We want a garden trailer for people with a ride-on mower: a two-wheeled tipping cart for soil, leaves and firewood, towed over the lawn at walking pace. No roads, no passengers. Plan on 3,000 a year. It goes out as a flat-packed kit that the owner puts together with ordinary hand tools, and it will then live outdoors. It should carry 150 kg and hold at least 180 litres filled level. Empty, keep it under 50 kg. It has to go through a 1 m garden gate and stand in a shed 1.8 m deep.

The mower's hitch plate is 10 mm thick, sits 200 to 250 mm above the ground, and has a 13 mm hole for a 12 mm pin. Its end is rounded at 25 mm around the hole. The pull can reach 600 N. In a 45 degree turn the bin mustn't come forward past the pin. With an even load I'd like at least 5% of the total weight resting on the hitch, so the mower's rear wheels keep their grip.

Unloading is what sells it. One person should tip an evenly loaded 150 kg without unhitching, lifting with no more than 100 N at the front edge. The floor should reach at least 30 degrees, and the rear should open fully without tools. The bin must stay locked down while driving, release with one gloved hand at under 50 N, and lock again by itself when it's lowered. If any of these wishes fight each other, tell me which one you gave up.

---

**What the brief comes down to**

150 kg is 1,472 N. I size for 1,800 N, because nobody weighs soil. Three load cases matter:

- **Even load.** With the bin's own weight, about 1,070 N goes into each wheel.
- **Everything in the rear half.** The load sits 232 mm behind the axle. This lifts the hitch with about 400 N (1,800 × 232 / 1,060) and the latch with about 860 N.
- **Pull.** 700 N at the pin, against the 600 N asked.

**1. The bin tips about the wheel axle**

A bin hinged at its rear edge on a chassis needs half the load lifted at the front, about 740 N. That is far over 100 N, and the chassis adds weight. I let the bin turn on the axle itself, so there is no chassis: only a bin, a support under it and a drawbar.

**2. The axle goes under mid-length, and hitch weight suffers**

Two wishes fight here. For 5% on the hitch, the load's centre must lie about 53 mm ahead of the axle (0.05 × 1,060). Lifting the front then takes about 150 N (1,472 × 53 / 515). I keep the easy tip. The load space runs from 481 mm ahead of the axle to 464 behind, so an even load sits 8.5 mm ahead and needs about 24 N (1,472 × 8.5 / 515), plus a little friction. The hitch gets only about 1%. Central screw patterns also let one body piece serve left and right.

**3. Two body halves make the bin**

A one-piece bin of 1,030 × 876 × 307 mm fills a carton with air. Each half is one side and half the floor, in 1.2 mm S235, and the halves nest. Their seam flanges turn down 39 mm and form a double rib under the floor. The sides lean out 10 degrees above the tyres, whose tops stay 25 mm below the floor. The space is 945 mm long and holds about 215 litres. That much wet soil weighs about 360 kg, so a 60 mm slot through each side, 135 mm up, marks where 150 kg of it ends, at about 89 litres.

The front panel is a flanged tray of 1.2 mm DC01. A 2.5 mm angle frame stiffens the open rear and takes the ground contact when tipped.

**4. The tailgate lifts out**

A bottom-hinged gate has nowhere to hang when the rear edge is on the ground. A top-hinged one needs a bar across the opening, which stops logs. So the gate slides up between two channel guides, with 1 mm of play on each side of its 44 mm flanges. Plates on its top corners hook into the rim and keep the sides from spreading.

**5. The load enters the axle close to the wheels**

The bought wheels take a 5/8 inch axle, so I can't simply thicken it. The support is a V of 2 mm sheet, folded under the axle, with three straps a side pushed back over it. The outer strap ends 72 mm from the wheel's middle: 1,070 × 72 / 393 mm³ = 196 MPa. With only the innermost straps the lever is 258 mm and the stress about 700 MPa, and a 2 g jolt then bends the axle.

Owners will also fill the bin with soil. 300 kg puts about 1,640 N on each wheel, and a 2 g jolt then means 600 MPa in the axle (2 × 1,640 × 72 / 393). Wet soil can add a fifth, which makes about 1,930 N and 710 MPa. C45 would bend, so the bar is 42CrMo4, quenched and tempered, which yields at 900 MPa in this size.

The wheels are pneumatic 3.50-8 with 4-ply tyres, rated 200 kg each, because those 1,930 N are 197 kg. At walking pace they replace springs.

**6. The drawbar is an open channel**

A closed tube is stronger, but the latch lever and its spring need to get inside. A 3 mm channel, 66 wide and 47 deep, opens downward and houses both. The channel's worst section, at the lever's pivot holes, sees about 90 MPa with 860 N on the latch.

The pin sits 545 mm ahead of the bin, so the bin's corner reaches the pin's line only at about 52 degrees of turn. The bar runs at axle height, which suits the hitch plate.

The drawbar's flat nose is the lower jaw; a stepped 6 mm bracket is the upper. The jaws are 41 mm apart, and the throat behind the pin is 50 mm deep, so the plate's 25 mm end can turn. At 700 N the bracket sees about 123 MPa at its first screw hole (700 × 41 / 234 mm³).

**7. The latch hooks over a foot**

A cross pin jams when the load pulls on it, and someone has to put it back. Instead, a V-shaped strap stand under the bin's front rests on the drawbar, and a sprung lever hooks 15 mm over its foot. The hook's roof is an arc about the pivot, so a lifting load doesn't turn the lever. When the bin comes down, the foot pushes the lever's slanted edge aside and the spring snaps it back. The spring pulls with 29 N at rest and 63 N at full swing, which is 5 to 9 N at the lever's tip.

A rear-heavy load throws the front edge up as soon as the latch opens. So that nobody leans over it, an 8 mm rope is tied through the lever's 10 mm hole and pulled from beside the drawbar. With its hand loop it is 300 mm long: it hangs clear of the ground, and the hand stays about 330 mm ahead of the bin. The rope must be pulled forward and level. With an even load it then takes up to 16 N (9 × 185 / 164 / cos 50°). The hook lets go when the lever leans 42 degrees, so with 150 kg all at the rear I estimate 46 N (30 × 185 / 164 / cos 42°). That assumes a friction of about 0.14. At 0.2 the lever takes 39 N (8 + 0.2 × 700 × 41 / 185) and the rope 59 N, so the lever must get longer.

**Making it at 3,000 a year**

- **Laser and press brake:** body halves (floor corner rolled), gate guides, drawbar, hitch bracket and corner plates. Holes stay clear of bends; the bracket's screw holes can't, so they are drilled after bending.
- **Press dies:** front panel, tailgate, rear frame and axle support, whose curved flanges or straps a brake can't form. One die serves both panels, with a 14 mm filler for the wider one. Their top corners are notched so the flanges there only fold. The frame's band narrows from 30 to 20 mm round each corner, where its edge stretches.
- **Strip, cropped, pierced and bent:** latch stand.
- **Laser, then tumbled:** latch lever.
- **Turned or sawn:** axle, pivot sleeve, collar and spacers. **Coiled:** latch spring.
- **Steel grade:** drawbar, bracket and stand are S355, ordered as cold-forming S355MC because their bends are tight.
- **Finish:** zinc on the corner plates, axle, spacers, pivot sleeve, collar and spring; black powder on the rest. The axle's zinc is a flake coating, because electroplating can embrittle steel this strong; the spring needs wire galvanised before coiling for the same reason.
- **Bought:** complete wheels, 12 mm clevis pin and R-clip, axle clips and washers, screws and lock nuts, latch rope, warning labels.

**Putting it together**

1. Screw the body halves together along the seam.
2. Add the rear frame, then the gate guides under its side screws.
3. Fit the front panel, the latch stand and the axle support.
4. Fit bracket, lever, collar, sleeve, bolt and spring to the drawbar, and tie the rope to the lever.
5. Hold the drawbar in the support's window and slide the axle through.
6. On each side add spacer, washer, wheel, washer and clip.
7. Screw the corner plates to the tailgate, lower it in, and pin the trailer to the mower.

**Check against the brief**

| Target | Verdict |
|---|---|
| 150 kg | Met by calculation for an even load on smooth ground, the axle at 196 of 900 MPa; bumps to be tested |
| 180 litres | Met, about 215 |
| Under 50 kg | Met, about 41.5 |
| 1 m gate | Met, 908 mm over the axle ends |
| 1.8 m shed | Met, 1,599 mm |
| Hitch plate and pin | Met: 12 mm pin, 13 mm holes, and the 41 mm jaws take the plate at 200 to 250 mm with about 2 degrees of tilt |
| 600 N pull | Met by calculation at 700 N, 123 MPa against 355 |
| 45 degree turn | Met, about 52 |
| 5% on the hitch | **Missed**, about 1%; the user must load forward, which makes tipping heavier |
| Lift under 100 N, still hitched | Met, about 30 N with friction; about 60 N when the hitch plate is at its lowest and tilts the bin forward |
| Floor at 30 degrees | Met, 37 when the rear frame grounds |
| Rear opens without tools | Met: the gate lifts out by hand and leaves only the guides' flanges, up to 55 mm |
| Release under 50 N | Met with an even load, 5 to 9 N at the lever and up to 16 N by the rope; with 150 kg all at the rear not shown: about 30 N and 46 N estimated, but 39 N and 59 N at higher friction; longer lever needed, to be tested |
| Stays locked while driving | The hook covers the foot by 15 mm; to be tested over bumps |
| Locks by itself | Met by its geometry: the foot needs the lever at 42 degrees, and it swings to 50. An empty bin must be pressed down; to be tested with mud |
| Flat kit, hand tools | Halves nest; screws, clips and a hooked spring hold it all together; carton not yet sized |
| Outdoors | Coated, but parked on its drawbar the bin leans 10 degrees forward and holds rain at the front: the floor needs drain holes there, not in the model yet; coating life to be tested |

Weak spots that stay open:

- The outer straps' edges will bed in slightly; how much that adds to the 72 mm lever has to be worked out.
- With the whole load at the rear, the nose sees about 200 MPa and yields at about 720 N. A 2 g jolt makes 800 N, so its walls must run further forward. I also expect local yielding at the stand's screws and in the floor at the support's rear corners; both need spreader plates.

Two more depend on the user, so the trailer carries labels: one above the slot in the middle of each side, where the body halves stay alike, and one on the front panel.

- A bin level-full of soil weighs about twice the rating. The labels give the 150 kg limit and say that soil may only reach the slots. Owners will fill it all the same, which is why I pay more for the axle's steel and the 200 kg wheels.
- A rear-heavy load tips as soon as the latch opens, so the user must stand clear of the rear. Nothing slows the fall, so the labels also warn to keep everyone away from there before the rope is pulled. A label stops no bin: a damper or check strap has to be worked out before the trailer is sold. The front label adds that the rope must be pulled forward and level, because an upward pull hardly turns the lever.

The model that follows shows the rope's hole, but not the rope or the labels. No kit ships without them.

design.py (build123d, millimetres) builds the pieces and their assembly, and ends with product, the parts list, where each made piece names the folder of its shop programs. Its other words: bodies: what moves as one, the first standing still; joints: a tree, each at 0 in the pose drawn; after: joints that move first; holds_by: the pair that keeps a setting, or hand, or load; flexible: thin and springy; stops: copies that meet at the end of a range; rolls: how it runs on the floor; springs: their two ends; order: each copy with the way it comes from, and how far; show: about six seconds of the product at work; comes_out: pulls right out; along: threaded on before the wire is fixed; bends: pressed aside as the other moves; carries: the load of its use; yearly: how many are made in a year; spec: the ratings, loads, sizes and flows of such a product.

FILE: design.py
"""Tipping garden trailer: a bolted sheet steel bin that tips about its axle, on a latched drawbar."""
from math import asin, atan2, cos, degrees, hypot, radians, sin, tan

from build123d import *


M5_HOLE, M6_HOLE, M8_HOLE = 5.5, 7, 9
FORMING_STEEL = "S355MC to EN 10149-2"

# Bin: x runs rearward from the axle, z up from the underside of the floor
SHEET, SHEET_R = 1.2, 1.5  # gauge and bend radius
END_X, DEPTH, FLOOR_Y, LEAN, CORNER_R = 515, 307, 348, 10, 70
FLOOR_Z = 205  # above the axle
RIM_Y, RIM_LIP, RIM_CORNER = 438, 10, 10
RIM_SLOT_X, RIM_SLOT_Y, RIM_SLOT = 492, 420, (26, 11)  # takes the corner plate's hook wherever the gate sits in its guides
SEAM_X, SEAM_DEPTH, SEAM_RELIEF, SEAM_SCREW_Z, SEAM_PITCH = 484, 39, 4, -21, 262  # the front panel and the rear frame cover the seam's reliefs
END_SCREW_X, SIDE_SCREW_Z = 500, (105, 264)
FILL_Z, FILL_MARK = 135, (60, 4)  # a slot through each side, where 150 kg of wet soil ends
INNER_Y, STAND_Y, OUTER_Y = 19, 142, 264  # screws across the floor
PANEL_DEPTH, PANEL_R, PANEL_TOP_R, PANEL_NOTCH = 34, 3, 6, (10, 8)
FRAME_T, FRAME_R, FRAME_BAND, FRAME_W, FRAME_TOP, FRAME_TIP_R = 2.5, 4, 30, 42, 296, 8
FRAME_NECK = 20  # the band narrows round each corner, where its edge is stretched

# Tailgate and its guides
GATE_X, GATE_DEPTH, GATE_PLAY, GATE_LIFT = 464, 44, 1, 350  # face, flanges and travel
GATE_INSET = 7  # each side, against the front panel: room for the guide and its screws' heads
GATE_SILL, GATE_RAMP = 28, (20, 100)  # the bottom flange stops short of the floor's screws, and a ramp leads the sides into the guides
GUIDE_T, GUIDE_FLANGE, GUIDE_TIP_R = 1.5, (35, 55), 6  # the flanges widen upward, so that they keep the gate as it rises between the flared sides
PLATE_T, PLATE_W, PLATE_Y, PLATE_HOOK, PLATE_CORNER = 2, 22, 344, 20, 3  # corner plates, above the rim
PLATE_SCREW_Y = (355, 380)

# Axle support and latch stand: z up from the axle
SUPPORT_T, SUPPORT_R, WEB_ANGLE, SEAT_R = 2, 4, 32, 8.2
SUPPORT_X, SUPPORT_SCREW_X = 176, 160
SUPPORT_TOP_Y, SUPPORT_Y, KNEE_Z, HEEL_Z = 302, 324, 145, 32
WINDOW_Y, WINDOW_Z, SEAM_NOTCH = 42, 28, 8
BAR_PLAY = 0.8  # the window narrows at the fold and guides the drawbar
STRAP_Y, STRAP_W, STRAP_R, SLIT = 114, 48, 2, (2, 16)  # three straps a side put the load on the axle
BEAD_FROM, BEAD_TO, BEAD_R, BEAD_H = (280, 140), (298, 40), 20, 2.5
STAND_T, STAND_W, STAND_R, STAND_FOOT, STAND_KNEE, STAND_END = 4, 25, 5, 37, 117, 162

# Drawbar and hitch: x runs rearward from the axle, z up from it
BAR_T, BAR_W, BAR_TOP, BAR_BOTTOM = 3, 66, 22, -25
BAR_TAIL, TAIL_R, AXLE_HOLE = 25, 10, 16.5
TAPER_X, TAPER_R, WALL_END_X = -930, 250, -1020
WALL_END = 7  # the walls end just clear of their bend
NOSE_X, NOSE_W, NOSE_R, NOSE_TAPER_X = -1080, 34, 4, -1040
HITCH_T, HITCH_R, HITCH_W, HITCH_TOP, HITCH_STEP_X, HITCH_END_X = 6, 10, 48, 69, -1007, -934
HITCH_SCREW_X, HITCH_CORNERS = (-984, -948), (22, 10)
PIN_X, PIN_HOLE, PIN_D, PIN_L, PIN_CROSS = -1060, 13, 12, 60, 54.5  # ISO 2341 B clevis pin
LUG_X, LUG_W, LUG_TIP, LUG_L = -484, 11, 4, 17
LUG_WINDOW = (30, 15)  # long enough to pass the brake's die

# Latch
PIVOT_X, PIVOT_Z, PIVOT_HOLE, SLOT_X, SLOT_W = -504, -5, 8.5, -570, 8
LEVER_T, LEVER_W, LEVER_L, LEVER_CROWN, LEVER_LEAN, LEVER_SWING = 6, 31, 185, 4, 16, 34
ROPE_HOLE, ROPE_AT = 10, 164
LEVER_PLAY, NOTCH_PLAY, NOTCH_ROOM = 0.3, 1.5, 2.5
TOOTH_AT, TOOTH_DROP = 2, 1  # at rest a tooth on the lever meets the slot's rear end
SPUR_AT, SPUR_W = 56, 14  # when it is pulled, its spur meets the drawbar's top from below
SLEEVE_D, SLEEVE_HOLE, SLEEVE_PROUD, SPIGOT_D, LEVER_HOLE, COLLAR_WALL = 18, 18.5, 1, 14, 14.5, 1.8
EYE, EYE_AT, EAR_R = 6, (-26, -20), 7  # the spring's eye in the lever's tail
ANCHOR_X = -580  # its other loop goes up through a hole here and down through the slot
SPRING_D, SPRING_WIRE, SPRING_COILS, SPRING_FREE = 17, 1.8, 16.25, 60  # crossed loops; pulls with 29 N at rest and 63 N when the lever is pulled

# Axle and wheels: z runs outward from the wheel's middle
TRACK, AXLE_D, AXLE_END, END_PLAY = 792, 5 / 8 * 25.4, 454, 0.5  # 5/8 inch bright bar
WASHER_T, CLIP_D, CLIP_T, CLIP_GROOVE = 3, 12, 1.3, 1.4  # ISO 7089 washer, DIN 6799 clip
SPACER_D, SPACER_WALL = 22, 2.5
TYRE_R, TYRE_W, TYRE_T, SHOULDER = 180, 96, 6, (160, 43)
GROOVES, GROOVE_PITCH, GROOVE = 12, 8.4, (5, 1.8)
RIM_T, RIM_BEND, BEAD_SEAT, RIM_W, FLANGE_R, FLANGE_Z = 2, 4, 101, 70, 112, 44  # 8 inch rim for a 3.50-8 tyre
WELL_R, WELL_ANGLE, BOSS_R, BOSS_Z, BOSS_FOOT = 72, 32, 22, 14, 46
VALVE_R, VALVE_D, VALVE_L, VALVE_HOLE, VALVE_TURN = 87, 8, 36, 11.5, -94  # TR13 valve
HUB_D, HUB_L, NIPPLE_Z, BUSH_FLANGE, BUSH_T = 32, 90, 28, 36, 3
BUSH_D, BUSH_L, BUSH_PLAY = 25, 16, 0.2  # nylon bushes for a 5/8 inch axle

HUB_FACE = HUB_L / 2 + BUSH_T
CLIP_Y = TRACK / 2 + HUB_FACE + WASHER_T + END_PLAY
SPACER_Y = SUPPORT_Y + END_PLAY
SPACER_L = TRACK / 2 - HUB_FACE - WASHER_T - END_PLAY - SPACER_Y
SLEEVE_L, SLEEVE_SPIGOT = BAR_W - BAR_T + SLEEVE_PROUD, (BAR_W + LEVER_T) / 2 - BAR_T + LEVER_PLAY
COLLAR_L = SLEEVE_SPIGOT - LEVER_T - 3 * LEVER_PLAY
GUIDE_X, GUIDE_W = GATE_X + GATE_DEPTH / 2, GATE_DEPTH + 2 * (GATE_PLAY + GUIDE_T)
CORNER_Y, CORNER_Z = FLOOR_Y - CORNER_R * tan(radians(90 - LEAN) / 2), CORNER_R * (1 - sin(radians(LEAN)))  # where the floor's corner begins and ends
GUIDE_L = (FRAME_TOP - CORNER_Z) / cos(radians(LEAN))
WEB_TOP = (SEAT_R + SUPPORT_T / 2) / cos(radians(WEB_ANGLE)) + (FLOOR_Z - SUPPORT_T / 2) * tan(radians(WEB_ANGLE))
LOW = (Align.CENTER, Align.CENTER, Align.MIN)
SIDES = (1, -1)


def wall_y(z, inset=0):
    """Half the bin's width at height z, inset from its outer face."""
    return FLOOR_Y + z * tan(radians(LEAN)) - inset / cos(radians(LEAN))


def strip(path, radii, t):
    """Sheet of thickness t along a middle line, with these inside radii at its corners."""
    with BuildSketch() as sheet:
        with BuildLine():
            FilletPolyline(*path, radius=[r + t / 2 for r in radii])
        trace(line_width=t)
    return sheet.sketch


def mirrored(half, middle=()):
    return [*[(-a, b) for a, b in reversed(half)], *middle, *half]


def both_sides(edge):
    return [*[(x, -y) for x, y in edge], *reversed(edge)]


def end_places(x, across, sides=SIDES, up=SIDE_SCREW_Z):
    """Places for screws on the bin's outer face; their z points into the bin."""
    return [Pos(x, s * y) for s in sides for y in across] + [Pos(x, s * wall_y(z), z) * Rot(s * (90 - LEAN), 0, 0) for s in sides for z in up]


# Middle lines and inside radii of the bent pieces
BODY_PATH = [(SHEET / 2, -SEAM_DEPTH), (SHEET / 2, SHEET / 2), *[(wall_y(z, SHEET / 2), z) for z in (SHEET / 2, DEPTH - SHEET / 2)],
             (RIM_Y - SHEET / 2, DEPTH - SHEET / 2), (RIM_Y - SHEET / 2, DEPTH - RIM_LIP)]
BODY_RADII = [SHEET_R, CORNER_R - SHEET, SHEET_R, SHEET_R]
RIM_END = [(END_X - cut, RIM_Y - SHEET - SHEET_R - RIM_CORNER + cut) for cut in (0, RIM_CORNER)]
SUPPORT_PATH = mirrored([(x, FLOOR_Z - SUPPORT_T / 2) for x in (WEB_TOP, SUPPORT_X)], [(0, -(SEAT_R + SUPPORT_T / 2) / sin(radians(WEB_ANGLE)))])
SUPPORT_RADII = [SUPPORT_R, SEAT_R, SUPPORT_R]
BAR_PATH = mirrored([((BAR_W - BAR_T) / 2, BAR_TOP - BAR_T / 2), ((BAR_W - BAR_T) / 2, BAR_BOTTOM)])
HITCH_PATH = [(PIN_X - HITCH_W / 2, HITCH_TOP - HITCH_T / 2), (HITCH_STEP_X, HITCH_TOP - HITCH_T / 2),
              (HITCH_STEP_X, BAR_TOP + HITCH_T / 2), (HITCH_END_X, BAR_TOP + HITCH_T / 2)]
STAND_PATH = mirrored([(STAND_FOOT, BAR_TOP + STAND_T / 2), (STAND_KNEE, FLOOR_Z - STAND_T / 2), (STAND_END, FLOOR_Z - STAND_T / 2)])
LUG_PATH = [(LUG_X - BAR_T, BAR_TOP - BAR_T / 2), *[(LUG_X + 1.5 * BAR_T, z) for z in (BAR_TOP - BAR_T / 2, BAR_TOP + BAR_T + LUG_L)]]
PLATE_PATH = [(PLATE_Y, PLATE_T / 2), (RIM_SLOT_Y - PLATE_HOOK * tan(radians(LEAN)), PLATE_T / 2), (RIM_SLOT_Y, -PLATE_HOOK)]
GUIDE_PATH = mirrored([((GUIDE_W - GUIDE_T) / 2, z) for z in (GUIDE_T / 2, GUIDE_FLANGE[1])])
DISH_PATH = [(HUB_D / 2 - 1, BOSS_Z), (BOSS_R, BOSS_Z), (BOSS_FOOT, RIM_T / 2), (WELL_R, RIM_T / 2),
             (BEAD_SEAT - RIM_T / 2, RIM_T / 2 + (BEAD_SEAT - RIM_T / 2 - WELL_R) * tan(radians(WELL_ANGLE))),
             (BEAD_SEAT - RIM_T / 2, (RIM_W + RIM_T) / 2), (FLANGE_R - RIM_T / 2, (RIM_W + RIM_T) / 2), (FLANGE_R - RIM_T / 2, FLANGE_Z)]
DISH_RADII = [8, 20, 8, 8, RIM_BEND, RIM_BEND]
VALVE = Pos(VALVE_R, 0, RIM_T / 2 + (VALVE_R - WELL_R) * tan(radians(WELL_ANGLE))) * Rot(0, -WELL_ANGLE, 0)
NIPPLE = Pos(-HUB_D / 2, 0, NIPPLE_Z) * Rot(0, -90, 0)

FRONT_SCREWS = end_places(-END_SCREW_X, (INNER_Y, OUTER_Y))
STAND_SCREWS = end_places(-END_SCREW_X, (STAND_Y,), up=())
REAR_FLOOR_SCREWS = end_places(END_SCREW_X, (INNER_Y, OUTER_Y), up=())
REAR_SIDE_SCREWS = end_places(END_SCREW_X, ())
SUPPORT_SCREWS = [p for s in SIDES for p in end_places(s * SUPPORT_SCREW_X, (INNER_Y, OUTER_Y), up=())]
SEAM_SCREWS = [Pos(k * SEAM_PITCH, 0, SEAM_SCREW_Z) * Rot(-90, 0, 0) for k in (-1, 0, 1)]
PLATE_SCREWS = [Pos(RIM_SLOT_X, s * y, DEPTH) for s in SIDES for y in PLATE_SCREW_Y]
PANEL_SCREWS = end_places(END_SCREW_X - END_X + PANEL_DEPTH, (INNER_Y, STAND_Y, OUTER_Y))
PANEL_SPARES = [Pos(PANEL_DEPTH / 2, s * y, DEPTH) for s in SIDES for y in PLATE_SCREW_Y]  # unused holes like the tailgate's
GUIDE_SCREWS = [(s * (END_SCREW_X - GUIDE_X), (z - CORNER_Z) / cos(radians(LEAN))) for s in SIDES for z in SIDE_SCREW_Z]  # one row for each side of the bin
HITCH_SCREWS = [Pos(x, 0, BAR_TOP) for x in HITCH_SCREW_X]
LEVER = Pos(PIVOT_X, 0, PIVOT_Z) * Rot(0, -LEVER_LEAN, 0)

PULLED = radians(LEVER_LEAN + LEVER_SWING)
EYE_CENTRE, ANCHOR = (LEVER * Pos(EYE_AT[0], 0, EYE_AT[1])).position, Vector(ANCHOR_X + EYE / 2, 0, BAR_TOP)
PULL = (ANCHOR - EYE_CENTRE).normalized()
SPRING_FROM, SPRING_TO = EYE_CENTRE + PULL * (EYE / 2 - SPRING_WIRE / 2 - 0.7), ANCHOR + PULL * SPRING_WIRE / 2
SPRING_L = (SPRING_TO - SPRING_FROM).length


def make_body_half():
    """One side and half the floor. Both ends are alike, so one piece serves left and right."""
    with BuildPart() as half:
        with BuildSketch(Plane.YZ):
            add(strip(BODY_PATH, BODY_RADII, SHEET))
        extrude(amount=END_X, both=True)
        for s in SIDES:
            with Locations((s * (SEAM_X + END_X) / 2, 0)):  # the seam stops short of stand and rear frame
                Box(END_X - SEAM_X, 2 * SEAM_RELIEF, 3 * SEAM_DEPTH, mode=Mode.SUBTRACT)
        with BuildSketch(Plane.XY.offset(DEPTH)):
            with Locations([(s * RIM_SLOT_X, RIM_SLOT_Y) for s in SIDES]):
                RectangleRounded(*RIM_SLOT, 1)
            for s in SIDES:  # the rim's corners are cut back
                Polygon(*[(s * x, y) for x, y in [*RIM_END, (END_X - RIM_CORNER, RIM_Y), (END_X, RIM_Y)]][::-s], align=None)
        extrude(amount=-RIM_LIP, mode=Mode.SUBTRACT)
        for s in SIDES:
            with Locations(end_places(s * END_SCREW_X, (INNER_Y, STAND_Y, OUTER_Y), [1]) + end_places(s * SUPPORT_SCREW_X, (INNER_Y, OUTER_Y), [1], ())):
                Hole(M6_HOLE / 2, 5)
        with Locations(SEAM_SCREWS):
            Hole(M6_HOLE / 2, 5)
        with BuildSketch(Plane(end_places(0, (), [1], [FILL_Z])[0])):
            SlotOverall(*FILL_MARK)
        extrude(amount=5, both=True, mode=Mode.SUBTRACT)
    return half.part


def panel_outline(inset, grow=0):
    """The bin's inside cross-section, its sides moved in by inset, and grown all round."""
    with BuildSketch() as outline:
        Polygon(*mirrored([(wall_y(z, SHEET - grow) - inset, z) for z in (SHEET - grow, DEPTH + grow)]), align=None)
        fillet(outline.vertices().group_by(Axis.Y)[0], CORNER_R - SHEET + grow)
        fillet(outline.vertices().group_by(Axis.Y)[-1], PANEL_TOP_R + grow)
    return outline.sketch


def tray(inset, depth):
    """An end panel as drawn, its face on x = 0 and its flanges toward +x. Both panels come from one die, which has a filler in its middle for the wider."""
    with BuildPart() as form:
        for t, mode in ((0, Mode.ADD), (SHEET, Mode.SUBTRACT)):
            with BuildPart(mode=mode) as block:
                with BuildSketch(Plane.YZ.offset(t)):
                    add(panel_outline(inset, -t))
                extrude(amount=depth - t)
                fillet(block.edges().group_by(Axis.X)[0], PANEL_R + SHEET - t)
    return form.part


def corner_notches(inset):
    """What parts the top flange from the side flanges."""
    with BuildPart() as notches:
        with Locations([(0, s * (wall_y(DEPTH) - inset), DEPTH) for s in SIDES]):
            Box(2 * GATE_DEPTH, 2 * PANEL_NOTCH[0], 2 * PANEL_NOTCH[1])
    return notches.part


def make_front_panel():
    with BuildPart() as panel:
        add(tray(0, PANEL_DEPTH))
        add(corner_notches(0), mode=Mode.SUBTRACT)
        with Locations(PANEL_SCREWS):
            Hole(M6_HOLE / 2, 5)
        with Locations(PANEL_SPARES):
            Hole(M5_HOLE / 2, 5)
    return panel.part


def make_tailgate():
    """Stands on the floor and slides up out of its guides; its corner plates hook into the rim and keep the sides from spreading."""
    with BuildPart() as gate:
        add(tray(GATE_INSET, GATE_DEPTH))
        add(corner_notches(GATE_INSET), mode=Mode.SUBTRACT)
        with BuildSketch(Plane.XZ):
            Polygon((GATE_SILL, 0), (GATE_DEPTH, 0), (GATE_DEPTH, GATE_RAMP[1]), (GATE_SILL, GATE_RAMP[0]), align=None)
        extrude(amount=RIM_Y, both=True, mode=Mode.SUBTRACT)
        with Locations([Pos(-GATE_X, 0) * p for p in PLATE_SCREWS]):
            Hole(M5_HOLE / 2, 5)
    return gate.part


def guide_flange():
    """Runs up the side along x and stands off it along y. Below the web it goes on as a toe, which follows the floor's corner and covers the gap beside the gate."""
    r, bend, (low, high) = CORNER_R - SHEET, 2 * GUIDE_T, GUIDE_FLANGE
    with BuildSketch() as flange:
        with Locations((0, r)):
            Circle(r - GATE_PLAY / 2)
        Polygon((-r, bend + GUIDE_T / 2), (0, bend + GUIDE_T / 2), (0, low), (-r, low), align=None, mode=Mode.INTERSECT)
        Polygon((0, 0), (GUIDE_L, 0), (GUIDE_L, high), (0, low), align=None)
        fillet(flange.vertices().sort_by(Axis.Y)[-1], GUIDE_TIP_R)
        fillet(flange.vertices().sort_by(Axis.X)[0], GUIDE_T)
    return flange.sketch


def make_gate_guide():
    """A channel that faces inward, its web on z = 0; the rear frame's screws hold it. One piece serves left and right."""
    with BuildPart() as guide:
        with BuildSketch(Plane.XZ):
            add(strip(GUIDE_PATH, [GUIDE_T] * 2, GUIDE_T))
        extrude(amount=GUIDE_L, both=True)
        with BuildSketch(Plane.YZ):
            add(guide_flange())
        extrude(amount=GUIDE_W, both=True, mode=Mode.INTERSECT)
        with Locations(GUIDE_SCREWS):
            Hole(M6_HOLE / 2, 5)
    return guide.part


def make_corner_plate():
    """Its hook leans outward, so that it centres the gate as it goes down."""
    with BuildPart() as plate:
        with BuildSketch(Plane.YZ):
            add(strip(PLATE_PATH, [PLATE_T], PLATE_T))
        extrude(amount=PLATE_W / 2, both=True)
        corners = plate.edges().filter_by(GeomType.LINE).group_by(SortBy.LENGTH)[0]
        fillet(corners.group_by(Axis.Y)[0] + corners.group_by(Axis.Z)[0], PLATE_CORNER)
        with Locations([(0, y) for y in PLATE_SCREW_Y]):
            Hole(M5_HOLE / 2)
    return plate.part


def frame_path(band, width):
    return [(-band, -FRAME_T / 2), (-FRAME_T / 2, -FRAME_T / 2), (-FRAME_T / 2, -width)]


def frame_form(band, width, top):
    """An angle section that follows the outside of the bin; its rear face lies on x = 0."""
    with BuildPart() as form:
        with BuildLine(Plane.YZ) as path:
            FilletPolyline(*mirrored([(wall_y(z), z) for z in (0, top)]), radius=CORNER_R)
        with BuildSketch(Plane.XZ):
            add(strip(frame_path(band, width), [FRAME_R], FRAME_T))
        sweep(path=path.line)
    return form.part


def make_rear_frame():
    with BuildPart() as frame:
        add(frame_form(FRAME_BAND, FRAME_W, FRAME_TOP))
        tips = frame.edges().filter_by(Axis.X).sort_by(Axis.Y)
        fillet([tips[0], tips[-1]], FRAME_TIP_R)
        with BuildSketch(), Locations([(-FRAME_BAND, s * (CORNER_Y + CORNER_Z / 2)) for s in SIDES]):  # each neck is trimmed from below and from the side
            SlotOverall(CORNER_Z, 2 * (FRAME_BAND - FRAME_NECK), rotation=90)
        with BuildSketch(Plane.XZ), Locations((-FRAME_BAND, CORNER_Z / 2)):
            SlotOverall(CORNER_Z - 2 * FRAME_R, 2 * (FRAME_BAND - FRAME_NECK), rotation=90)
        extrude(amount=RIM_Y, both=True, mode=Mode.SUBTRACT)
        with Locations([Pos(-END_X, 0) * p for p in REAR_FLOOR_SCREWS + REAR_SIDE_SCREWS]):
            Hole(M6_HOLE / 2, 5)
    return frame.part


def support_section(reach, strap):
    """The V, folded under the axle, or pushed back over it as a strap."""
    top = [SUPPORT_PATH[-2], (reach, SUPPORT_PATH[-1][1])]
    if not strap:
        return strip(mirrored(top, [SUPPORT_PATH[2]]), SUPPORT_RADII, SUPPORT_T)
    a, seat, root = radians(WEB_ANGLE), SEAT_R + SUPPORT_T / 2, STRAP_R + SUPPORT_T / 2
    slope = asin((seat - root - 0.1) / (seat + root + 0.1)) + a
    apex = seat / cos(slope)
    x = (apex + seat / sin(a)) / (tan(slope) + 1 / tan(a))
    return strip(mirrored([(x, apex - x * tan(slope)), *top], [(0, apex)]), [SUPPORT_R, STRAP_R, SEAT_R, STRAP_R, SUPPORT_R], SUPPORT_T)


STRAPS = [s * (STRAP_Y + 2 * k * STRAP_W) for s in SIDES for k in range(3)]

def support_form(reach, half):
    """The support as it leaves the forming die."""
    a = radians(WEB_ANGLE)
    with BuildPart() as form:
        with BuildSketch(Plane.XZ):
            add(support_section(reach, False))
        extrude(amount=half, both=True)
        for y in STRAPS:
            with Locations((0, y)):
                Box(2 * reach, STRAP_W, 2 * WINDOW_Z, mode=Mode.SUBTRACT)
            with BuildSketch(Plane.XZ.offset(-y)):
                add(support_section(reach, True))
            extrude(amount=STRAP_W / 2, both=True)
        sunk = BEAD_R - BEAD_H - SEAT_R - SUPPORT_T
        for sx in SIDES:  # stiffening beads along the flared edges
            web = Plane((0, 0, 0), x_dir=(0, sx, 0), z_dir=(sx * cos(a), 0, -sin(a)))
            for sy in SIDES:
                p, q = (web.from_local_coords((sy * y, z / cos(a), -sunk)) for y, z in (BEAD_FROM, BEAD_TO))
                for r, mode in ((BEAD_R, Mode.ADD), (BEAD_R - SUPPORT_T, Mode.SUBTRACT)):
                    with BuildPart(mode=mode):
                        with BuildSketch(Plane((p + q) / 2, x_dir=q - p, z_dir=web.z_dir)):
                            SlotCenterToCenter((q - p).length, 2 * r)
                            split(bisect_by=Plane.XZ)
                        revolve(axis=Axis(p, q - p))
                        split(bisect_by=web.offset(SEAT_R + (r - BEAD_R + SUPPORT_T) / 2))
    return form.part


SUPPORT_OUTLINE = mirrored([(SUPPORT_Y, -2 * SEAT_R), (SUPPORT_Y, HEEL_Z), (SUPPORT_TOP_Y, KNEE_Z), (SUPPORT_TOP_Y, FLOOR_Z)])

def make_axle_support():
    with BuildPart() as support:
        add(support_form(SUPPORT_X, SUPPORT_Y))
        with BuildSketch(Plane.YZ):
            Polygon(*SUPPORT_OUTLINE, align=None)
            Polygon(*mirrored([(BAR_W / 2 + BAR_PLAY, -WINDOW_Z), (BAR_W / 2 + BAR_PLAY, 0), (WINDOW_Y, SEAT_R), (WINDOW_Y, WINDOW_Z)]), align=None, mode=Mode.SUBTRACT)
            with Locations((0, FLOOR_Z)):
                RectangleRounded(SEAM_NOTCH, 2 * SEAM_DEPTH + SEAM_NOTCH, 3, mode=Mode.SUBTRACT)
            with Locations([(y + s * STRAP_W / 2, 0) for y in STRAPS for s in SIDES]):
                Rectangle(*SLIT, mode=Mode.SUBTRACT)
        extrude(amount=SUPPORT_X, both=True, mode=Mode.INTERSECT)
        with Locations([Pos(0, 0, FLOOR_Z) * p for p in SUPPORT_SCREWS]):
            Hole(M6_HOLE / 2, 5)
    return support.part


def make_latch_stand():
    with BuildPart() as stand:
        with BuildSketch(Plane.YZ):
            add(strip(STAND_PATH, [STAND_R] * 4, STAND_T))
        extrude(amount=STAND_W / 2, both=True)
        with Locations([(0, s * STAND_Y, FLOOR_Z) for s in SIDES]):
            Hole(M6_HOLE / 2, 5)
    return stand.part


def bar_wall():
    with BuildSketch() as wall:
        Polygon((WALL_END_X, BAR_TOP), (WALL_END_X, BAR_TOP - WALL_END), (TAPER_X, BAR_BOTTOM), (BAR_TAIL, BAR_BOTTOM), (BAR_TAIL, BAR_TOP), align=None)
        for end, r in ((0, TAPER_R), (-1, TAIL_R)):
            fillet(wall.vertices().group_by(Axis.Y)[0].sort_by(Axis.X)[end], r)
        Circle(AXLE_HOLE / 2, mode=Mode.SUBTRACT)
        with Locations((PIVOT_X, PIVOT_Z)):
            Circle(PIVOT_HOLE / 2, mode=Mode.SUBTRACT)
    return wall.sketch


def bar_nose():
    side = [(NOSE_X, NOSE_W / 2), *[(x, BAR_W / 2 - 2 * BAR_T) for x in (NOSE_TAPER_X, WALL_END_X)]]
    with BuildSketch() as nose:
        Polygon(*both_sides(side), align=None)
        fillet(nose.vertices().group_by(Axis.X)[0], NOSE_R)
    return nose.sketch


def bar_openings():
    with BuildSketch() as openings:
        with Locations((SLOT_X, 0)):
            Rectangle(PIVOT_X + TOOTH_AT - SLOT_X, SLOT_W, align=(Align.MIN, Align.CENTER))
        with Locations((LUG_X - BAR_T / 2, 0)):
            RectangleRounded(*LUG_WINDOW, 1, align=(Align.MIN, Align.CENTER))
        for x, d in [(PIN_X, PIN_HOLE), (ANCHOR_X, EYE), *[(x, M8_HOLE) for x in HITCH_SCREW_X]]:
            with Locations((x, 0)):
                Circle(d / 2)
    return openings.sketch


def make_drawbar():
    with BuildPart() as bar:
        with BuildSketch(Plane.YZ.offset(WALL_END_X)):
            add(strip(BAR_PATH, [BAR_T] * 2, BAR_T))
        extrude(amount=BAR_TAIL - WALL_END_X)
        with BuildSketch(Plane.XZ):
            add(bar_wall())
        extrude(amount=BAR_W, both=True, mode=Mode.INTERSECT)
        for outline, mode in ((bar_nose(), Mode.ADD), (bar_openings(), Mode.SUBTRACT)):
            with BuildSketch(Plane.XY.offset(BAR_TOP)):
                add(outline)
            extrude(amount=-BAR_T, mode=mode)
        with Locations(Pos(PIVOT_X, BAR_W / 2, PIVOT_Z) * Rot(90, 0, 0)):
            Hole(SLEEVE_HOLE / 2, 5)
        with BuildSketch(Plane.XZ):
            add(strip(LUG_PATH, [BAR_T], BAR_T))
        extrude(amount=LUG_W / 2, both=True)
        tip = bar.edges().filter_by(Axis.X).group_by(Axis.Z)[-1]
        chamfer(tip, (LUG_W - LUG_TIP) / 2, LUG_L - 0.1, reference=bar.faces().sort_by(Axis.Z)[-1])
    return bar.part


def make_hitch_bracket():
    with BuildPart() as bracket:
        with BuildSketch(Plane.XZ):
            add(strip(HITCH_PATH, [HITCH_R] * 2, HITCH_T))
        extrude(amount=HITCH_W / 2, both=True)
        for end, r in zip((0, -1), HITCH_CORNERS):
            fillet(bracket.edges().filter_by(Axis.Z).group_by(Axis.X)[end], r)
        with Locations((PIN_X, 0)):
            Hole(PIN_HOLE / 2)
        with Locations(HITCH_SCREWS):
            Hole(M8_HOLE / 2)
    return bracket.part


def make_latch_lever():
    """Lies flat about its pivot, handle along y. The notch's roof is an arc about the pivot, so that a lifting load cannot open it."""
    foot_x, foot_z = -END_SCREW_X - STAND_W / 2 - PIVOT_X, BAR_TOP - PIVOT_Z
    with BuildSketch() as notch:
        Polygon((foot_x - NOTCH_ROOM, 2 * foot_z), (foot_x - NOTCH_ROOM, foot_z - TOOTH_DROP), (TOOTH_AT, foot_z - TOOTH_DROP), (TOOTH_AT, 0), (LEVER_W, 0), (LEVER_W, 2 * foot_z), align=None)
        Circle(hypot(foot_x, foot_z + STAND_T) + NOTCH_PLAY, mode=Mode.INTERSECT)
        Circle(foot_z - BAR_T - NOTCH_PLAY, mode=Mode.SUBTRACT)  # below its tooth the lever swings under the drawbar's top
        fillet(notch.vertices().group_by(Axis.X)[0], 1.5)
    with BuildPart() as lever:
        with BuildSketch() as outline:
            with BuildLine():
                sides = Polyline(mirrored([(LEVER_W / 2, EYE_AT[1] - EAR_R), (LEVER_W / 2, LEVER_L - LEVER_CROWN)]))
                SagittaArc(sides @ 0, sides @ 1, LEVER_CROWN)
            make_face()
            fillet(outline.vertices().filter_by(lambda v: v.X > 0 or v.Y > 0), 2)
            with Locations((EYE_AT[0] / 2, EYE_AT[1])):
                SlotCenterToCenter(-EYE_AT[0], 2 * EAR_R)
            add(notch.sketch, rotation=-LEVER_LEAN, mode=Mode.SUBTRACT)
            spur = Vector(SPUR_AT, foot_z - BAR_T - SPUR_W / 2).rotate(Axis.Z, -degrees(PULLED))
            SlotCenterPoint(spur / 2, spur, SPUR_W)
            for at, d in (((0, 0), LEVER_HOLE), ((0, ROPE_AT), ROPE_HOLE), (EYE_AT, EYE)):
                with Locations(at):
                    Circle(d / 2, mode=Mode.SUBTRACT)
        extrude(amount=LEVER_T / 2, both=True)
    return lever.part


def make_pivot_sleeve():
    """Passes through one wall of the drawbar; the bolt clamps it to the other. The lever turns on its spigot, between shoulder and collar."""
    with BuildPart() as sleeve:
        Cylinder(SPIGOT_D / 2, SLEEVE_SPIGOT, align=LOW)
        with Locations((0, 0, SLEEVE_SPIGOT)):
            Cylinder(SLEEVE_D / 2, SLEEVE_L - SLEEVE_SPIGOT, align=LOW)
        Hole(PIVOT_HOLE / 2)
    return sleeve.part


def make_pivot_collar():
    return make_ring(SLEEVE_D, SLEEVE_D - 2 * COLLAR_WALL, COLLAR_L)


def make_latch_spring():
    r = (SPRING_D - SPRING_WIRE) / 2
    with BuildPart() as spring:
        with BuildLine(Plane.XZ) as hook:
            leg = Line((r, SPRING_L / 2), (r, r))
            JernArc(leg @ 1, leg % 1, r, -240)
        with BuildSketch(Plane((r, 0, SPRING_L / 2))):
            Circle(SPRING_WIRE / 2 - 0.05)
        loop = sweep(path=hook.line)
        add(Pos(0, 0, SPRING_L) * Rot(0, 0, 90) * Rot(180, 0, 0) * loop)
        with Locations((0, 0, 2 * r)):
            add(make_ring(SPRING_D, SPRING_D - 2 * SPRING_WIRE, SPRING_L - 4 * r))
        Box(2 * SPRING_D, 2 * SPRING_D, SPRING_L, align=LOW, mode=Mode.INTERSECT)  # it ends at the middle of each hook's wire
    return spring.part


def make_axle():
    with BuildPart() as axle:
        Cylinder(AXLE_D / 2, 2 * AXLE_END)
        chamfer(axle.edges().filter_by(GeomType.CIRCLE), 1)
        with BuildSketch(Plane.XZ):  # grooves for DIN 6799 clips
            with Locations([(AXLE_D / 2, s * (CLIP_Y + CLIP_T / 2)) for s in SIDES]):
                Rectangle(AXLE_D - CLIP_D, CLIP_GROOVE)
        revolve(axis=Axis.Z, mode=Mode.SUBTRACT)
    return axle.part


def make_ring(outside, bore, length):
    with BuildPart() as ring:
        Cylinder(outside / 2, length, align=LOW)
        Hole(bore / 2)
    return ring.part


def make_spacer():
    return make_ring(SPACER_D, SPACER_D - 2 * SPACER_WALL, SPACER_L)


# Bought parts; rim, bushes, nipple, tyre and tube come as a complete wheel
def make_rim():
    """Two pressed dishes, back to back on a hub tube."""
    with BuildPart() as rim:
        with BuildSketch(Plane.XZ):
            add(strip(DISH_PATH, DISH_RADII, RIM_T))
            mirror(about=Plane.XZ)
        revolve(axis=Axis.Z)
        Cylinder(HUB_D / 2, HUB_L)
        Hole(BUSH_D / 2)
        with Locations(VALVE):
            Hole(VALVE_HOLE / 2, 5)
        with Locations(NIPPLE):
            Hole(3, HUB_D / 4)  # M6 for the DIN 71412 nipple
    return rim.part


def make_bush():
    with BuildPart() as bush:
        Cylinder(BUSH_FLANGE / 2, BUSH_T, align=LOW)
        with Locations((0, 0, BUSH_T - BUSH_L)):
            Cylinder(BUSH_D / 2, BUSH_L, align=LOW)
        Hole((AXLE_D + BUSH_PLAY) / 2)
        rims = bush.edges().filter_by(GeomType.CIRCLE).group_by(Axis.Z)
        chamfer(rims[0] + rims[-1], 0.4)
    return bush.part


def casing(inset):
    """The tyre's section, inset from its outer face."""
    bead, shoulder = (FLANGE_R, RIM_W / 2 - inset), (SHOULDER[0] - inset / 2, SHOULDER[1] - inset)
    with BuildSketch() as half:
        with BuildLine():
            Polyline((BEAD_SEAT, 0), (BEAD_SEAT, bead[1] - 5), (BEAD_SEAT + 5, bead[1]), bead)
            ThreePointArc(bead, ((FLANGE_R + TYRE_R) / 2, TYRE_W / 2 - inset), shoulder)
            TangentArc((TYRE_R - inset, 0), shoulder, tangent=(0, 1))
            Line((TYRE_R - inset, 0), (BEAD_SEAT, 0))
        make_face()
        mirror(about=Plane.XZ)
    return half.sketch


def make_tyre():
    drop = TYRE_R - SHOULDER[0]
    crown = (drop ** 2 + SHOULDER[1] ** 2) / (2 * drop)
    step = degrees(GROOVE_PITCH / crown)
    with BuildPart() as tyre:
        with BuildSketch(Plane.XZ):
            add(casing(0))
            add(casing(TYRE_T), mode=Mode.SUBTRACT)
            with Locations((TYRE_R - crown, 0)), PolarLocations(crown, GROOVES, -step * (GROOVES - 1) / 2, step * GROOVES):
                Rectangle(*GROOVE, mode=Mode.SUBTRACT)
        revolve(axis=Axis.Z)
    return tyre.part


def make_inner_tube():
    with BuildPart() as tube:
        with BuildSketch(Plane.XZ) as wall:
            add(casing(TYRE_T))
            Polygon((WELL_R + 6, 0), (BEAD_SEAT, -14), (BEAD_SEAT, 14), align=None)
            add(offset(wall.sketch, -1.5, mode=Mode.PRIVATE), mode=Mode.SUBTRACT)
        revolve(axis=Axis.Z)
        with Locations(VALVE * Pos(0, 0, -4.5)):  # car valve: rubber foot, stem and cap
            Cylinder(VALVE_HOLE / 2 - 0.1, VALVE_L / 3, align=LOW)
            Cylinder(VALVE_D / 2, VALVE_L, align=LOW)
            with Locations((0, 0, VALVE_L - 14)):
                Cylinder(VALVE_D / 2 + 0.7, 16, align=LOW)
    return tube.part


def make_grease_nipple():
    with BuildPart() as nipple:
        with BuildSketch():
            RegularPolygon(4.5, 6, major_radius=False, rotation=30)
        extrude(amount=8)
        with Locations((0, 0, -5.5)):
            Cylinder(3, 5.5, align=LOW)
        head = Plane(Pos(0, 0, 4.5) * Rot(0, 45, 0))
        with BuildSketch(Plane(head.location * Rot(90, 0, 0))):
            Polygon((0, 0), (3, 0), (3, 5), (2.45, 6.4), (2.45, 7.8), (3.25, 8.8), (3.25, 9.9), (1.6, 12.5), (0, 12.5), align=None)
        revolve(axis=Axis(head.origin, head.z_dir))
    return nipple.part


def make_screw(d, length, head, high, socket=False):
    """A round-headed screw with a cross recess or a hexagon socket."""
    with BuildPart() as screw:
        Cylinder(head / 2, high, align=LOW)
        fillet(screw.edges().sort_by(Axis.Z)[-1], 0.75 * high)
        with Locations((0, 0, -length)):
            Cylinder(d / 2, length, align=LOW)
        with BuildSketch(Plane.XY.offset(high)):
            if socket:
                RegularPolygon(5 * d / 16, 6, major_radius=False)
            else:
                Rectangle(d, d / 5)
                Rectangle(d / 5, d)
        extrude(amount=-high / 2, mode=Mode.SUBTRACT)
    return screw.part


def make_lock_nut(d, flats, body, high):
    with BuildPart() as nut:
        with BuildSketch():
            RegularPolygon(flats / 2, 6, major_radius=False)
        extrude(amount=body)
        Cylinder(0.46 * flats, high, align=LOW)
        fillet(nut.edges().sort_by(Axis.Z)[-1], d / 8)
        Hole(d / 2)
    return nut.part


def make_pivot_bolt():
    with BuildPart() as bolt:
        with BuildSketch():
            RegularPolygon(6.5, 6, major_radius=False)
        extrude(amount=5.3)
        with Locations((0, 0, -80)):
            Cylinder(4, 80, align=LOW)
    return bolt.part


def make_axle_clip():
    with BuildPart() as clip:
        with BuildSketch():
            Circle(11.5)
            Circle(CLIP_D / 2, mode=Mode.SUBTRACT)
            Polygon((0, 0), (4, -4.5), (12, -6), (12, 6), (4, 4.5), align=None, mode=Mode.SUBTRACT)
        extrude(amount=CLIP_T)
    return clip.part


def make_hitch_pin():
    with BuildPart() as pin:
        Cylinder(10, 4, align=LOW)
        with Locations((0, 0, -PIN_L)):
            Cylinder(PIN_D / 2, PIN_L, align=LOW)
        rims = pin.edges().filter_by(GeomType.CIRCLE).sort_by(Axis.Z)
        chamfer([rims[0], rims[-1]], 1.5)
        with Locations(Pos(0, 0, -PIN_CROSS) * Rot(0, 90, 0)):
            Hole(1.6)
    return pin.part


def make_r_clip():
    with BuildPart() as clip:
        with BuildLine() as wire:
            leg = Line((17, 0), (-20.35, 0))
            for r, turn in ((6, -259), (5, 129), (7.5, -100), (5, 100)):
                leg = JernArc(leg @ 1, leg % 1, r, turn)
        with BuildSketch(Plane.YZ.offset(17)):
            Circle(1.25)
        sweep(path=wire.line)
    return clip.part


TIP = degrees(atan2(FLOOR_Z - FRAME_W, END_X) + asin(TYRE_R / hypot(FLOOR_Z - FRAME_W, END_X)))
BELLY = (-TAPER_X - TAPER_R * tan(atan2(BAR_TOP - WALL_END - BAR_BOTTOM, TAPER_X - WALL_END_X) / 2), BAR_BOTTOM + TAPER_R)
DROOP = degrees(atan2(BELLY[1], BELLY[0]) + asin((TYRE_R - TAPER_R) / hypot(*BELLY)))
AXLE = Pos(0, 0, TYRE_R)
CRADLE = AXLE * Rot(0, TIP, 0)
BIN = CRADLE * Pos(0, 0, FLOOR_Z)
BAR = AXLE * Rot(0, -DROOP, 0)
OUTWARD = [AXLE * Rot(90, 0, 0), AXLE * Rot(0, 0, 180) * Rot(90, 0, 0)]
WHEELS = [p * Pos(0, 0, TRACK / 2) * Rot(0, 0, VALVE_TURN) for p in OUTWARD]
PIVOT = BAR * Pos(PIVOT_X, 0, PIVOT_Z) * Rot(-90, 0, 0)
PIN = BAR * Pos(PIN_X, 0, HITCH_TOP)
FLIP = Rot(180, 0, 0)
GUIDES = [BIN * Pos(GUIDE_X, 0) * Rot(0, 0, turn) * Pos(0, wall_y(CORNER_Z), CORNER_Z) * Rot(90 - LEAN, 0, 0) * Pos(0, 0, SHEET) for turn in (0, 180)]
# Each M6 screw: its place, and the thickness under its head and under its nut
M6 = [(p, SHEET, SHEET) for p in SEAM_SCREWS] + [(p, SHEET, FRAME_T) for p in REAR_FLOOR_SCREWS] + [(p, SHEET + GUIDE_T, FRAME_T + 1.6) for p in REAR_SIDE_SCREWS] \
    + [(p, 2 * SHEET, 0) for p in FRONT_SCREWS] + [(p, 2 * SHEET, STAND_T) for p in STAND_SCREWS] + [(p, SHEET, SUPPORT_T) for p in SUPPORT_SCREWS]

if __name__ == "__main__":
    half, guide, plate, spacer, clip = make_body_half(), make_gate_guide(), make_corner_plate(), make_spacer(), make_axle_clip()
    rim, bush, nipple, tyre, tube = make_rim(), make_bush(), make_grease_nipple(), make_tyre(), make_inner_tube()
    screw5, screw6, screw8 = make_screw(5, 12, 9.5, 3.7), make_screw(6, 16, 12, 4.6), make_screw(8, 20, 14, 4.4, socket=True)
    nut5, nut6, nut8 = make_lock_nut(5, 8, 4.7, 6.2), make_lock_nut(6, 10, 5.2, 7), make_lock_nut(8, 13, 6.8, 9.2)
    washer6, washer16 = make_ring(18, 6.4, 1.6), make_ring(30, 17, WASHER_T)

    assembly = Compound(children=[
        BAR * make_drawbar(),  # Drawbar-1
        BAR * make_hitch_bracket(),  # Hitch bracket-1
        *[BAR * p * Pos(0, 0, HITCH_T) * screw8 for p in HITCH_SCREWS],  # Hitch screw
        *[BAR * p * FLIP * Pos(0, 0, BAR_T) * nut8 for p in HITCH_SCREWS],  # Nut M8
        PIN * make_hitch_pin(),  # Hitch pin-1
        PIN * Pos(0, 0, -PIN_CROSS) * Rot(0, 0, 180) * make_r_clip(),  # R-clip-1
        BAR * LEVER * Rot(90, 0, 0) * make_latch_lever(),  # Latch lever-1
        PIVOT * Pos(0, 0, BAR_W / 2 + SLEEVE_PROUD) * make_pivot_bolt(),  # Pivot bolt-1
        PIVOT * Pos(0, 0, BAR_T - BAR_W / 2) * make_pivot_sleeve(),  # Pivot sleeve-1
        PIVOT * Pos(0, 0, BAR_T - BAR_W / 2 + LEVER_PLAY) * make_pivot_collar(),  # Pivot collar-1
        PIVOT * FLIP * Pos(0, 0, BAR_W / 2) * nut8,  # Nut M8-3
        BAR * Plane(SPRING_FROM, x_dir=(0, 1, 0), z_dir=PULL).location * make_latch_spring(),  # Latch spring-1
        OUTWARD[0] * make_axle(),  # Axle-1
        *[p * Pos(0, 0, y) * washer16 for y in (SPACER_Y + SPACER_L, CLIP_Y - WASHER_T) for p in OUTWARD],  # Axle washer
        *[p * Pos(0, 0, SPACER_Y) * spacer for p in OUTWARD],  # Spacer
        *[p * Pos(0, 0, CLIP_Y) * clip for p in OUTWARD],  # Axle clip
        *[BIN * Rot(0, 0, turn) * half for turn in (0, 180)],  # Body half
        BIN * Pos(PANEL_DEPTH - END_X, 0) * Rot(0, 0, 180) * make_front_panel(),  # Front panel-1
        BIN * Pos(END_X, 0) * make_rear_frame(),  # Rear frame-1
        *[p * guide for p in GUIDES],  # Gate guide
        CRADLE * make_axle_support(),  # Axle support-1
        CRADLE * Pos(-END_SCREW_X, 0) * make_latch_stand(),  # Latch stand-1
        *[BIN * p * Pos(0, 0, inside) * screw6 for p, inside, outside in M6],  # Screw M6
        *[BIN * p * FLIP * Pos(0, 0, outside) * nut6 for p, inside, outside in M6],  # Nut M6
        *[BIN * p * FLIP * Pos(0, 0, FRAME_T) * washer6 for p in REAR_SIDE_SCREWS],  # Washer M6
        BIN * Pos(GATE_X, 0) * make_tailgate(),  # Tailgate-1
        *[BIN * Pos(RIM_SLOT_X, 0, DEPTH) * Rot(0, 0, turn) * plate for turn in (0, 180)],  # Corner plate
        *[BIN * p * Pos(0, 0, PLATE_T) * screw5 for p in PLATE_SCREWS],  # Screw M5
        *[BIN * p * FLIP * Pos(0, 0, SHEET) * nut5 for p in PLATE_SCREWS],  # Nut M5
        *[w * rim for w in WHEELS],  # Rim
        *[w * turn * Pos(0, 0, HUB_L / 2) * bush for turn in (Rot(), FLIP) for w in WHEELS],  # Bush
        *[w * NIPPLE * nipple for w in WHEELS],  # Grease nipple
        *[w * tyre for w in WHEELS],  # Tyre
        *[w * tube for w in WHEELS],  # Inner tube
    ])


def made(folder, material, finish="black paint"):
    return {"folder": folder, "material": material, "finish": finish}


def bought(name, material, finish, grams):
    return {"bought": name, "material": material, "finish": finish, "grams": grams}


def copies(name, first, last):
    return [f"{name}-{n}" for n in range(first, last + 1)]


def way(frame, *direction):
    return (frame * Pos(*direction)).position - frame.position


def put(names, frame, direction, travel):
    return {"put": names, "from": way(frame, *direction), "travel": travel}


def screwed(first, last):
    """Steps for a run of M6 screws: the screws from their heads' side, then their nuts."""
    return [put([f"{name}-{n}"], BIN * M6[n - 1][0], (0, 0, s), travel) for name, s, travel in (("Screw M6", 1, 80), ("Nut M6", -1, 20)) for n in range(first, last + 1)]


def wheel(n):
    return [f"{name}-{n}" for name in ("Rim", "Bush", "Grease nipple", "Tyre", "Inner tube")] + [f"Bush-{n + 2}"]


def hang_wheel(n):
    out = OUTWARD[n - 1]
    return [*[put(names, out, (0, 0, 1), 160) for names in ([f"Spacer-{n}"], [f"Axle washer-{n}"], wheel(n), [f"Axle washer-{n + 2}"])],
            put([f"Axle clip-{n}"], out, (-1, 0, 0), 25)]


UP, DOWN = (0, 0, 1), (0, 0, -1)
STROKE, CLIP_PULL = TIP + DROOP, 25
WHEEL = "pneumatic barrow wheel 3.50-8, 360 x 96, ribbed, steel rim, plain bore 5/8 inch with grease nipple, 4-ply tyre, 200 kg"

product = {
    "name": "Tipping garden trailer",
    "yearly": 3000,
    "pieces": {
        "Body half": made("body_half", "mild steel S235"),
        "Front panel": made("front_panel", "steel DC01"),
        "Tailgate": made("tailgate", "steel DC01"),
        "Gate guide": made("gate_guide", "steel DC01"),
        "Rear frame": made("rear_frame", "mild steel S235"),
        "Axle support": made("axle_support", "mild steel S235"),
        "Latch stand": made("latch_stand", "structural steel S355"),
        "Drawbar": made("drawbar", "structural steel S355"),
        "Hitch bracket": made("hitch_bracket", "structural steel S355"),
        "Latch lever": made("latch_lever", "structural steel S355"),
        "Pivot sleeve": made("pivot_sleeve", "free-cutting steel 11SMnPb30", "zinc steel"),
        "Pivot collar": made("pivot_collar", "mild steel S235", "zinc steel"),
        "Latch spring": made("latch_spring", "spring steel", "zinc steel"),
        "Corner plate": made("corner_plate", "steel DC01", "yellow zinc steel"),
        "Axle": made("axle", "steel 42CrMo4+QT", "zinc steel"),
        "Spacer": made("spacer", "mild steel S235", "zinc steel"),
        "Rim": {**bought(WHEEL, "steel DC01", "white paint", 1900),
                "threads": [{"male": False, "d": 6, "pitch": 1, "from": NIPPLE.position, "to": [-BUSH_D / 2, 0, NIPPLE_Z]}]},
        "Tyre": bought(WHEEL, "rubber", "black rubber", 1400),
        "Inner tube": bought(WHEEL, "butyl rubber", "black rubber", 300),
        "Bush": bought(WHEEL, "PA6", "black plastic", 8),
        "Grease nipple": {**bought(WHEEL, "zinc steel", "zinc steel", 6), "threads": [{"male": True, "d": 6, "pitch": 1, "from": [0, 0, -5.5], "to": [0, 0, 0]}]},
        "Hitch pin": bought("clevis pin ISO2341 B 12 x 60, 3.2 mm cross hole, zinc-plated", "free-cutting steel", "zinc steel", 62),
        "R-clip": {**bought("R-clip 2.5 mm, for 9 to 13 mm pin, DIN11024, zinc-plated", "spring steel", "zinc steel", 4), "flexible": True},
        "Washer M6": bought("large or penny washer ISO7093 M6, 18 x 1.6, zinc steel", "steel", "zinc steel", 3),
        "Axle washer": {"bought": "ISO7089 M16"},
        "Axle clip": {"bought": "DIN6799 12"},
        "Pivot bolt": {"bought": "ISO4017 M8x80"},
        "Hitch screw": {"bought": "ISO7380 M8x20", "finish": "zinc steel"},
        "Screw M6": {"bought": "ISO7045 M6x16"},
        "Screw M5": {"bought": "ISO7045 M5x12"},
        **{f"Nut M{d}": {"bought": f"ISO10511 M{d}"} for d in (5, 6, 8)},
    },
    "bodies": {
        "drawbar": ["Drawbar-1"],
        "bin": ["Body half-1", "Body half-2", "Front panel-1", "Rear frame-1", "Axle support-1", *copies("Gate guide", 1, 2), "Latch stand-1",
                *copies("Screw M6", 1, len(M6)), *copies("Nut M6", 1, len(M6)), *copies("Washer M6", 1, 4),
                "Axle-1", *copies("Spacer", 1, 2), *copies("Axle washer", 1, 4), *copies("Axle clip", 1, 2)],
        "gate": ["Tailgate-1", *copies("Corner plate", 1, 2), *copies("Screw M5", 1, 4), *copies("Nut M5", 1, 4)],
        "lever": ["Latch lever-1"],
        "pin": ["Hitch pin-1"],
        "clip": ["R-clip-1"],
        **{f"wheel {n}": wheel(n) for n in (1, 2)},
    },
    "joints": [
        {"name": "latch", "type": "hinge", "on": "drawbar", "moves": "lever", "at": PIVOT.position, "axis": [0, -1, 0], "range": [0, LEVER_SWING]},
        # The ground ends the tipping stroke
        {"name": "tip", "type": "hinge", "on": "drawbar", "moves": "bin", "at": AXLE.position, "axis": [0, -1, 0], "range": [0, STROKE], "after": {"latch": LEVER_SWING}},
        {"name": "gate", "type": "slide", "on": "bin", "moves": "gate", "at": (BIN * Pos(GATE_X, 0)).position, "axis": way(BIN, *UP), "range": [0, GATE_LIFT], "comes_out": True},
        {"name": "pin", "type": "slide", "on": "drawbar", "moves": "pin", "at": PIN.position, "axis": way(BAR, *UP), "range": [0, PIN_L], "comes_out": True,
         "holds_by": "hand", "after": {"clip": CLIP_PULL}},
        {"name": "clip", "type": "slide", "on": "pin", "moves": "clip", "at": (PIN * Pos(0, 0, -PIN_CROSS)).position, "axis": way(BAR, 1, 0, 0), "range": [0, CLIP_PULL], "comes_out": True,
         "holds_by": ["R-clip-1", "Hitch pin-1"]},
        *[{"name": f"wheel {n}", "type": "hinge", "on": "bin", "moves": f"wheel {n}", "at": WHEELS[n - 1].position, "axis": [0, 1, 0]} for n in (1, 2)],
    ],
    "stops": [{"joint": "tip", "at": STROKE, "between": ["Latch stand-1", "Drawbar-1"]},
              *[{"joint": "latch", "at": end, "between": ["Latch lever-1", "Drawbar-1"]} for end in (0, LEVER_SWING)],
              {"joint": "gate", "at": 0, "between": ["Tailgate-1", "Body half-1"]}, {"joint": "pin", "at": 0, "between": ["Hitch pin-1", "Hitch bracket-1"]}],
    "bends": [["R-clip-1", "Hitch pin-1"]],
    "springs": [{"copy": "Latch spring-1", "from": ["lever", (BAR * Pos(SPRING_FROM)).position], "to": ["drawbar", (BAR * Pos(SPRING_TO)).position]}],
    "rolls": {"along": [-1, 0, 0], "wheels": [["wheel 1", "Tyre-1"], ["wheel 2", "Tyre-2"]]},
    "order": [
        {"put": ["Body half-1"]}, put(["Body half-2"], BIN, (0, -1, 0), 50), *screwed(1, 3),
        put(["Rear frame-1"], BIN, (1, 0, 0), 50), *screwed(4, 7),
        *[put([f"Gate guide-{n + 1}"], p, UP, 20) for n, p in enumerate(GUIDES)],
        *[put([f"Washer M6-{n + 1}"], BIN * p, DOWN, 20) for n, p in enumerate(REAR_SIDE_SCREWS)], *screwed(8, 11),
        put(["Front panel-1"], BIN, (-1, 0, 0), 50), *screwed(12, 19),
        put(["Latch stand-1"], BIN, DOWN, 50), *screwed(20, 21),
        put(["Axle support-1"], BIN, DOWN, 60), *screwed(22, 29),
        {"group": "drawbar", "steps": [
            {"put": ["Drawbar-1"]}, put(["Hitch bracket-1"], BAR, UP, 30), put(copies("Hitch screw", 1, 2), BAR, UP, 30), put(copies("Nut M8", 1, 2), BAR, DOWN, 50),
            {"put": ["Latch lever-1"], "path": [way(BAR, -10, 0, 0), way(BAR * LEVER, 0, 0, -230)]},
            put(["Pivot collar-1"], BAR, DOWN, 50), put(["Pivot sleeve-1"], PIVOT, UP, 70),
            put(["Pivot bolt-1"], PIVOT, UP, 90), put(["Nut M8-3"], PIVOT, DOWN, 20), put(["Latch spring-1"], BAR, DOWN, 60)]},
        put(["@drawbar"], BIN, DOWN, 100), put(["Axle-1"], OUTWARD[0], UP, 900),
        *hang_wheel(1), *hang_wheel(2),
        {"group": "gate", "steps": [{"put": ["Tailgate-1"]}, put(copies("Corner plate", 1, 2), BIN, UP, 30),
                                    put(copies("Screw M5", 1, 4), BIN, UP, 20), put(copies("Nut M5", 1, 4), BIN, DOWN, 15)]},
        put(["@gate"], BIN, UP, GATE_LIFT), put(["Hitch pin-1"], BAR, UP, 70), put(["R-clip-1"], BAR, (1, 0, 0), 30),
    ],
    "show": [{"move": {"latch": LEVER_SWING}, "seconds": 0.4}, {"move": {"tip": STROKE}, "seconds": 1.2}, {"move": {"latch": 0}, "seconds": 0.4},
             {"move": {"roll": 400}, "seconds": 1.3}, {"move": {"gate": GATE_LIFT}, "seconds": 1}, {"move": {"latch": LEVER_SWING}, "seconds": 0.4},
             {"move": {"tip": 0}, "seconds": 1.2}, {"move": {"latch": 0}, "seconds": 0.3}],
    "carries": [{"on": ["Body half-1", "Body half-2"], "newtons": 1800}],
    "spec": {"loads": [{"joint": "latch", "newtons": 200}, {"on": "Hitch pin-1", "newtons": 700, "way": way(BAR, -1, 0, 0)}]},
}
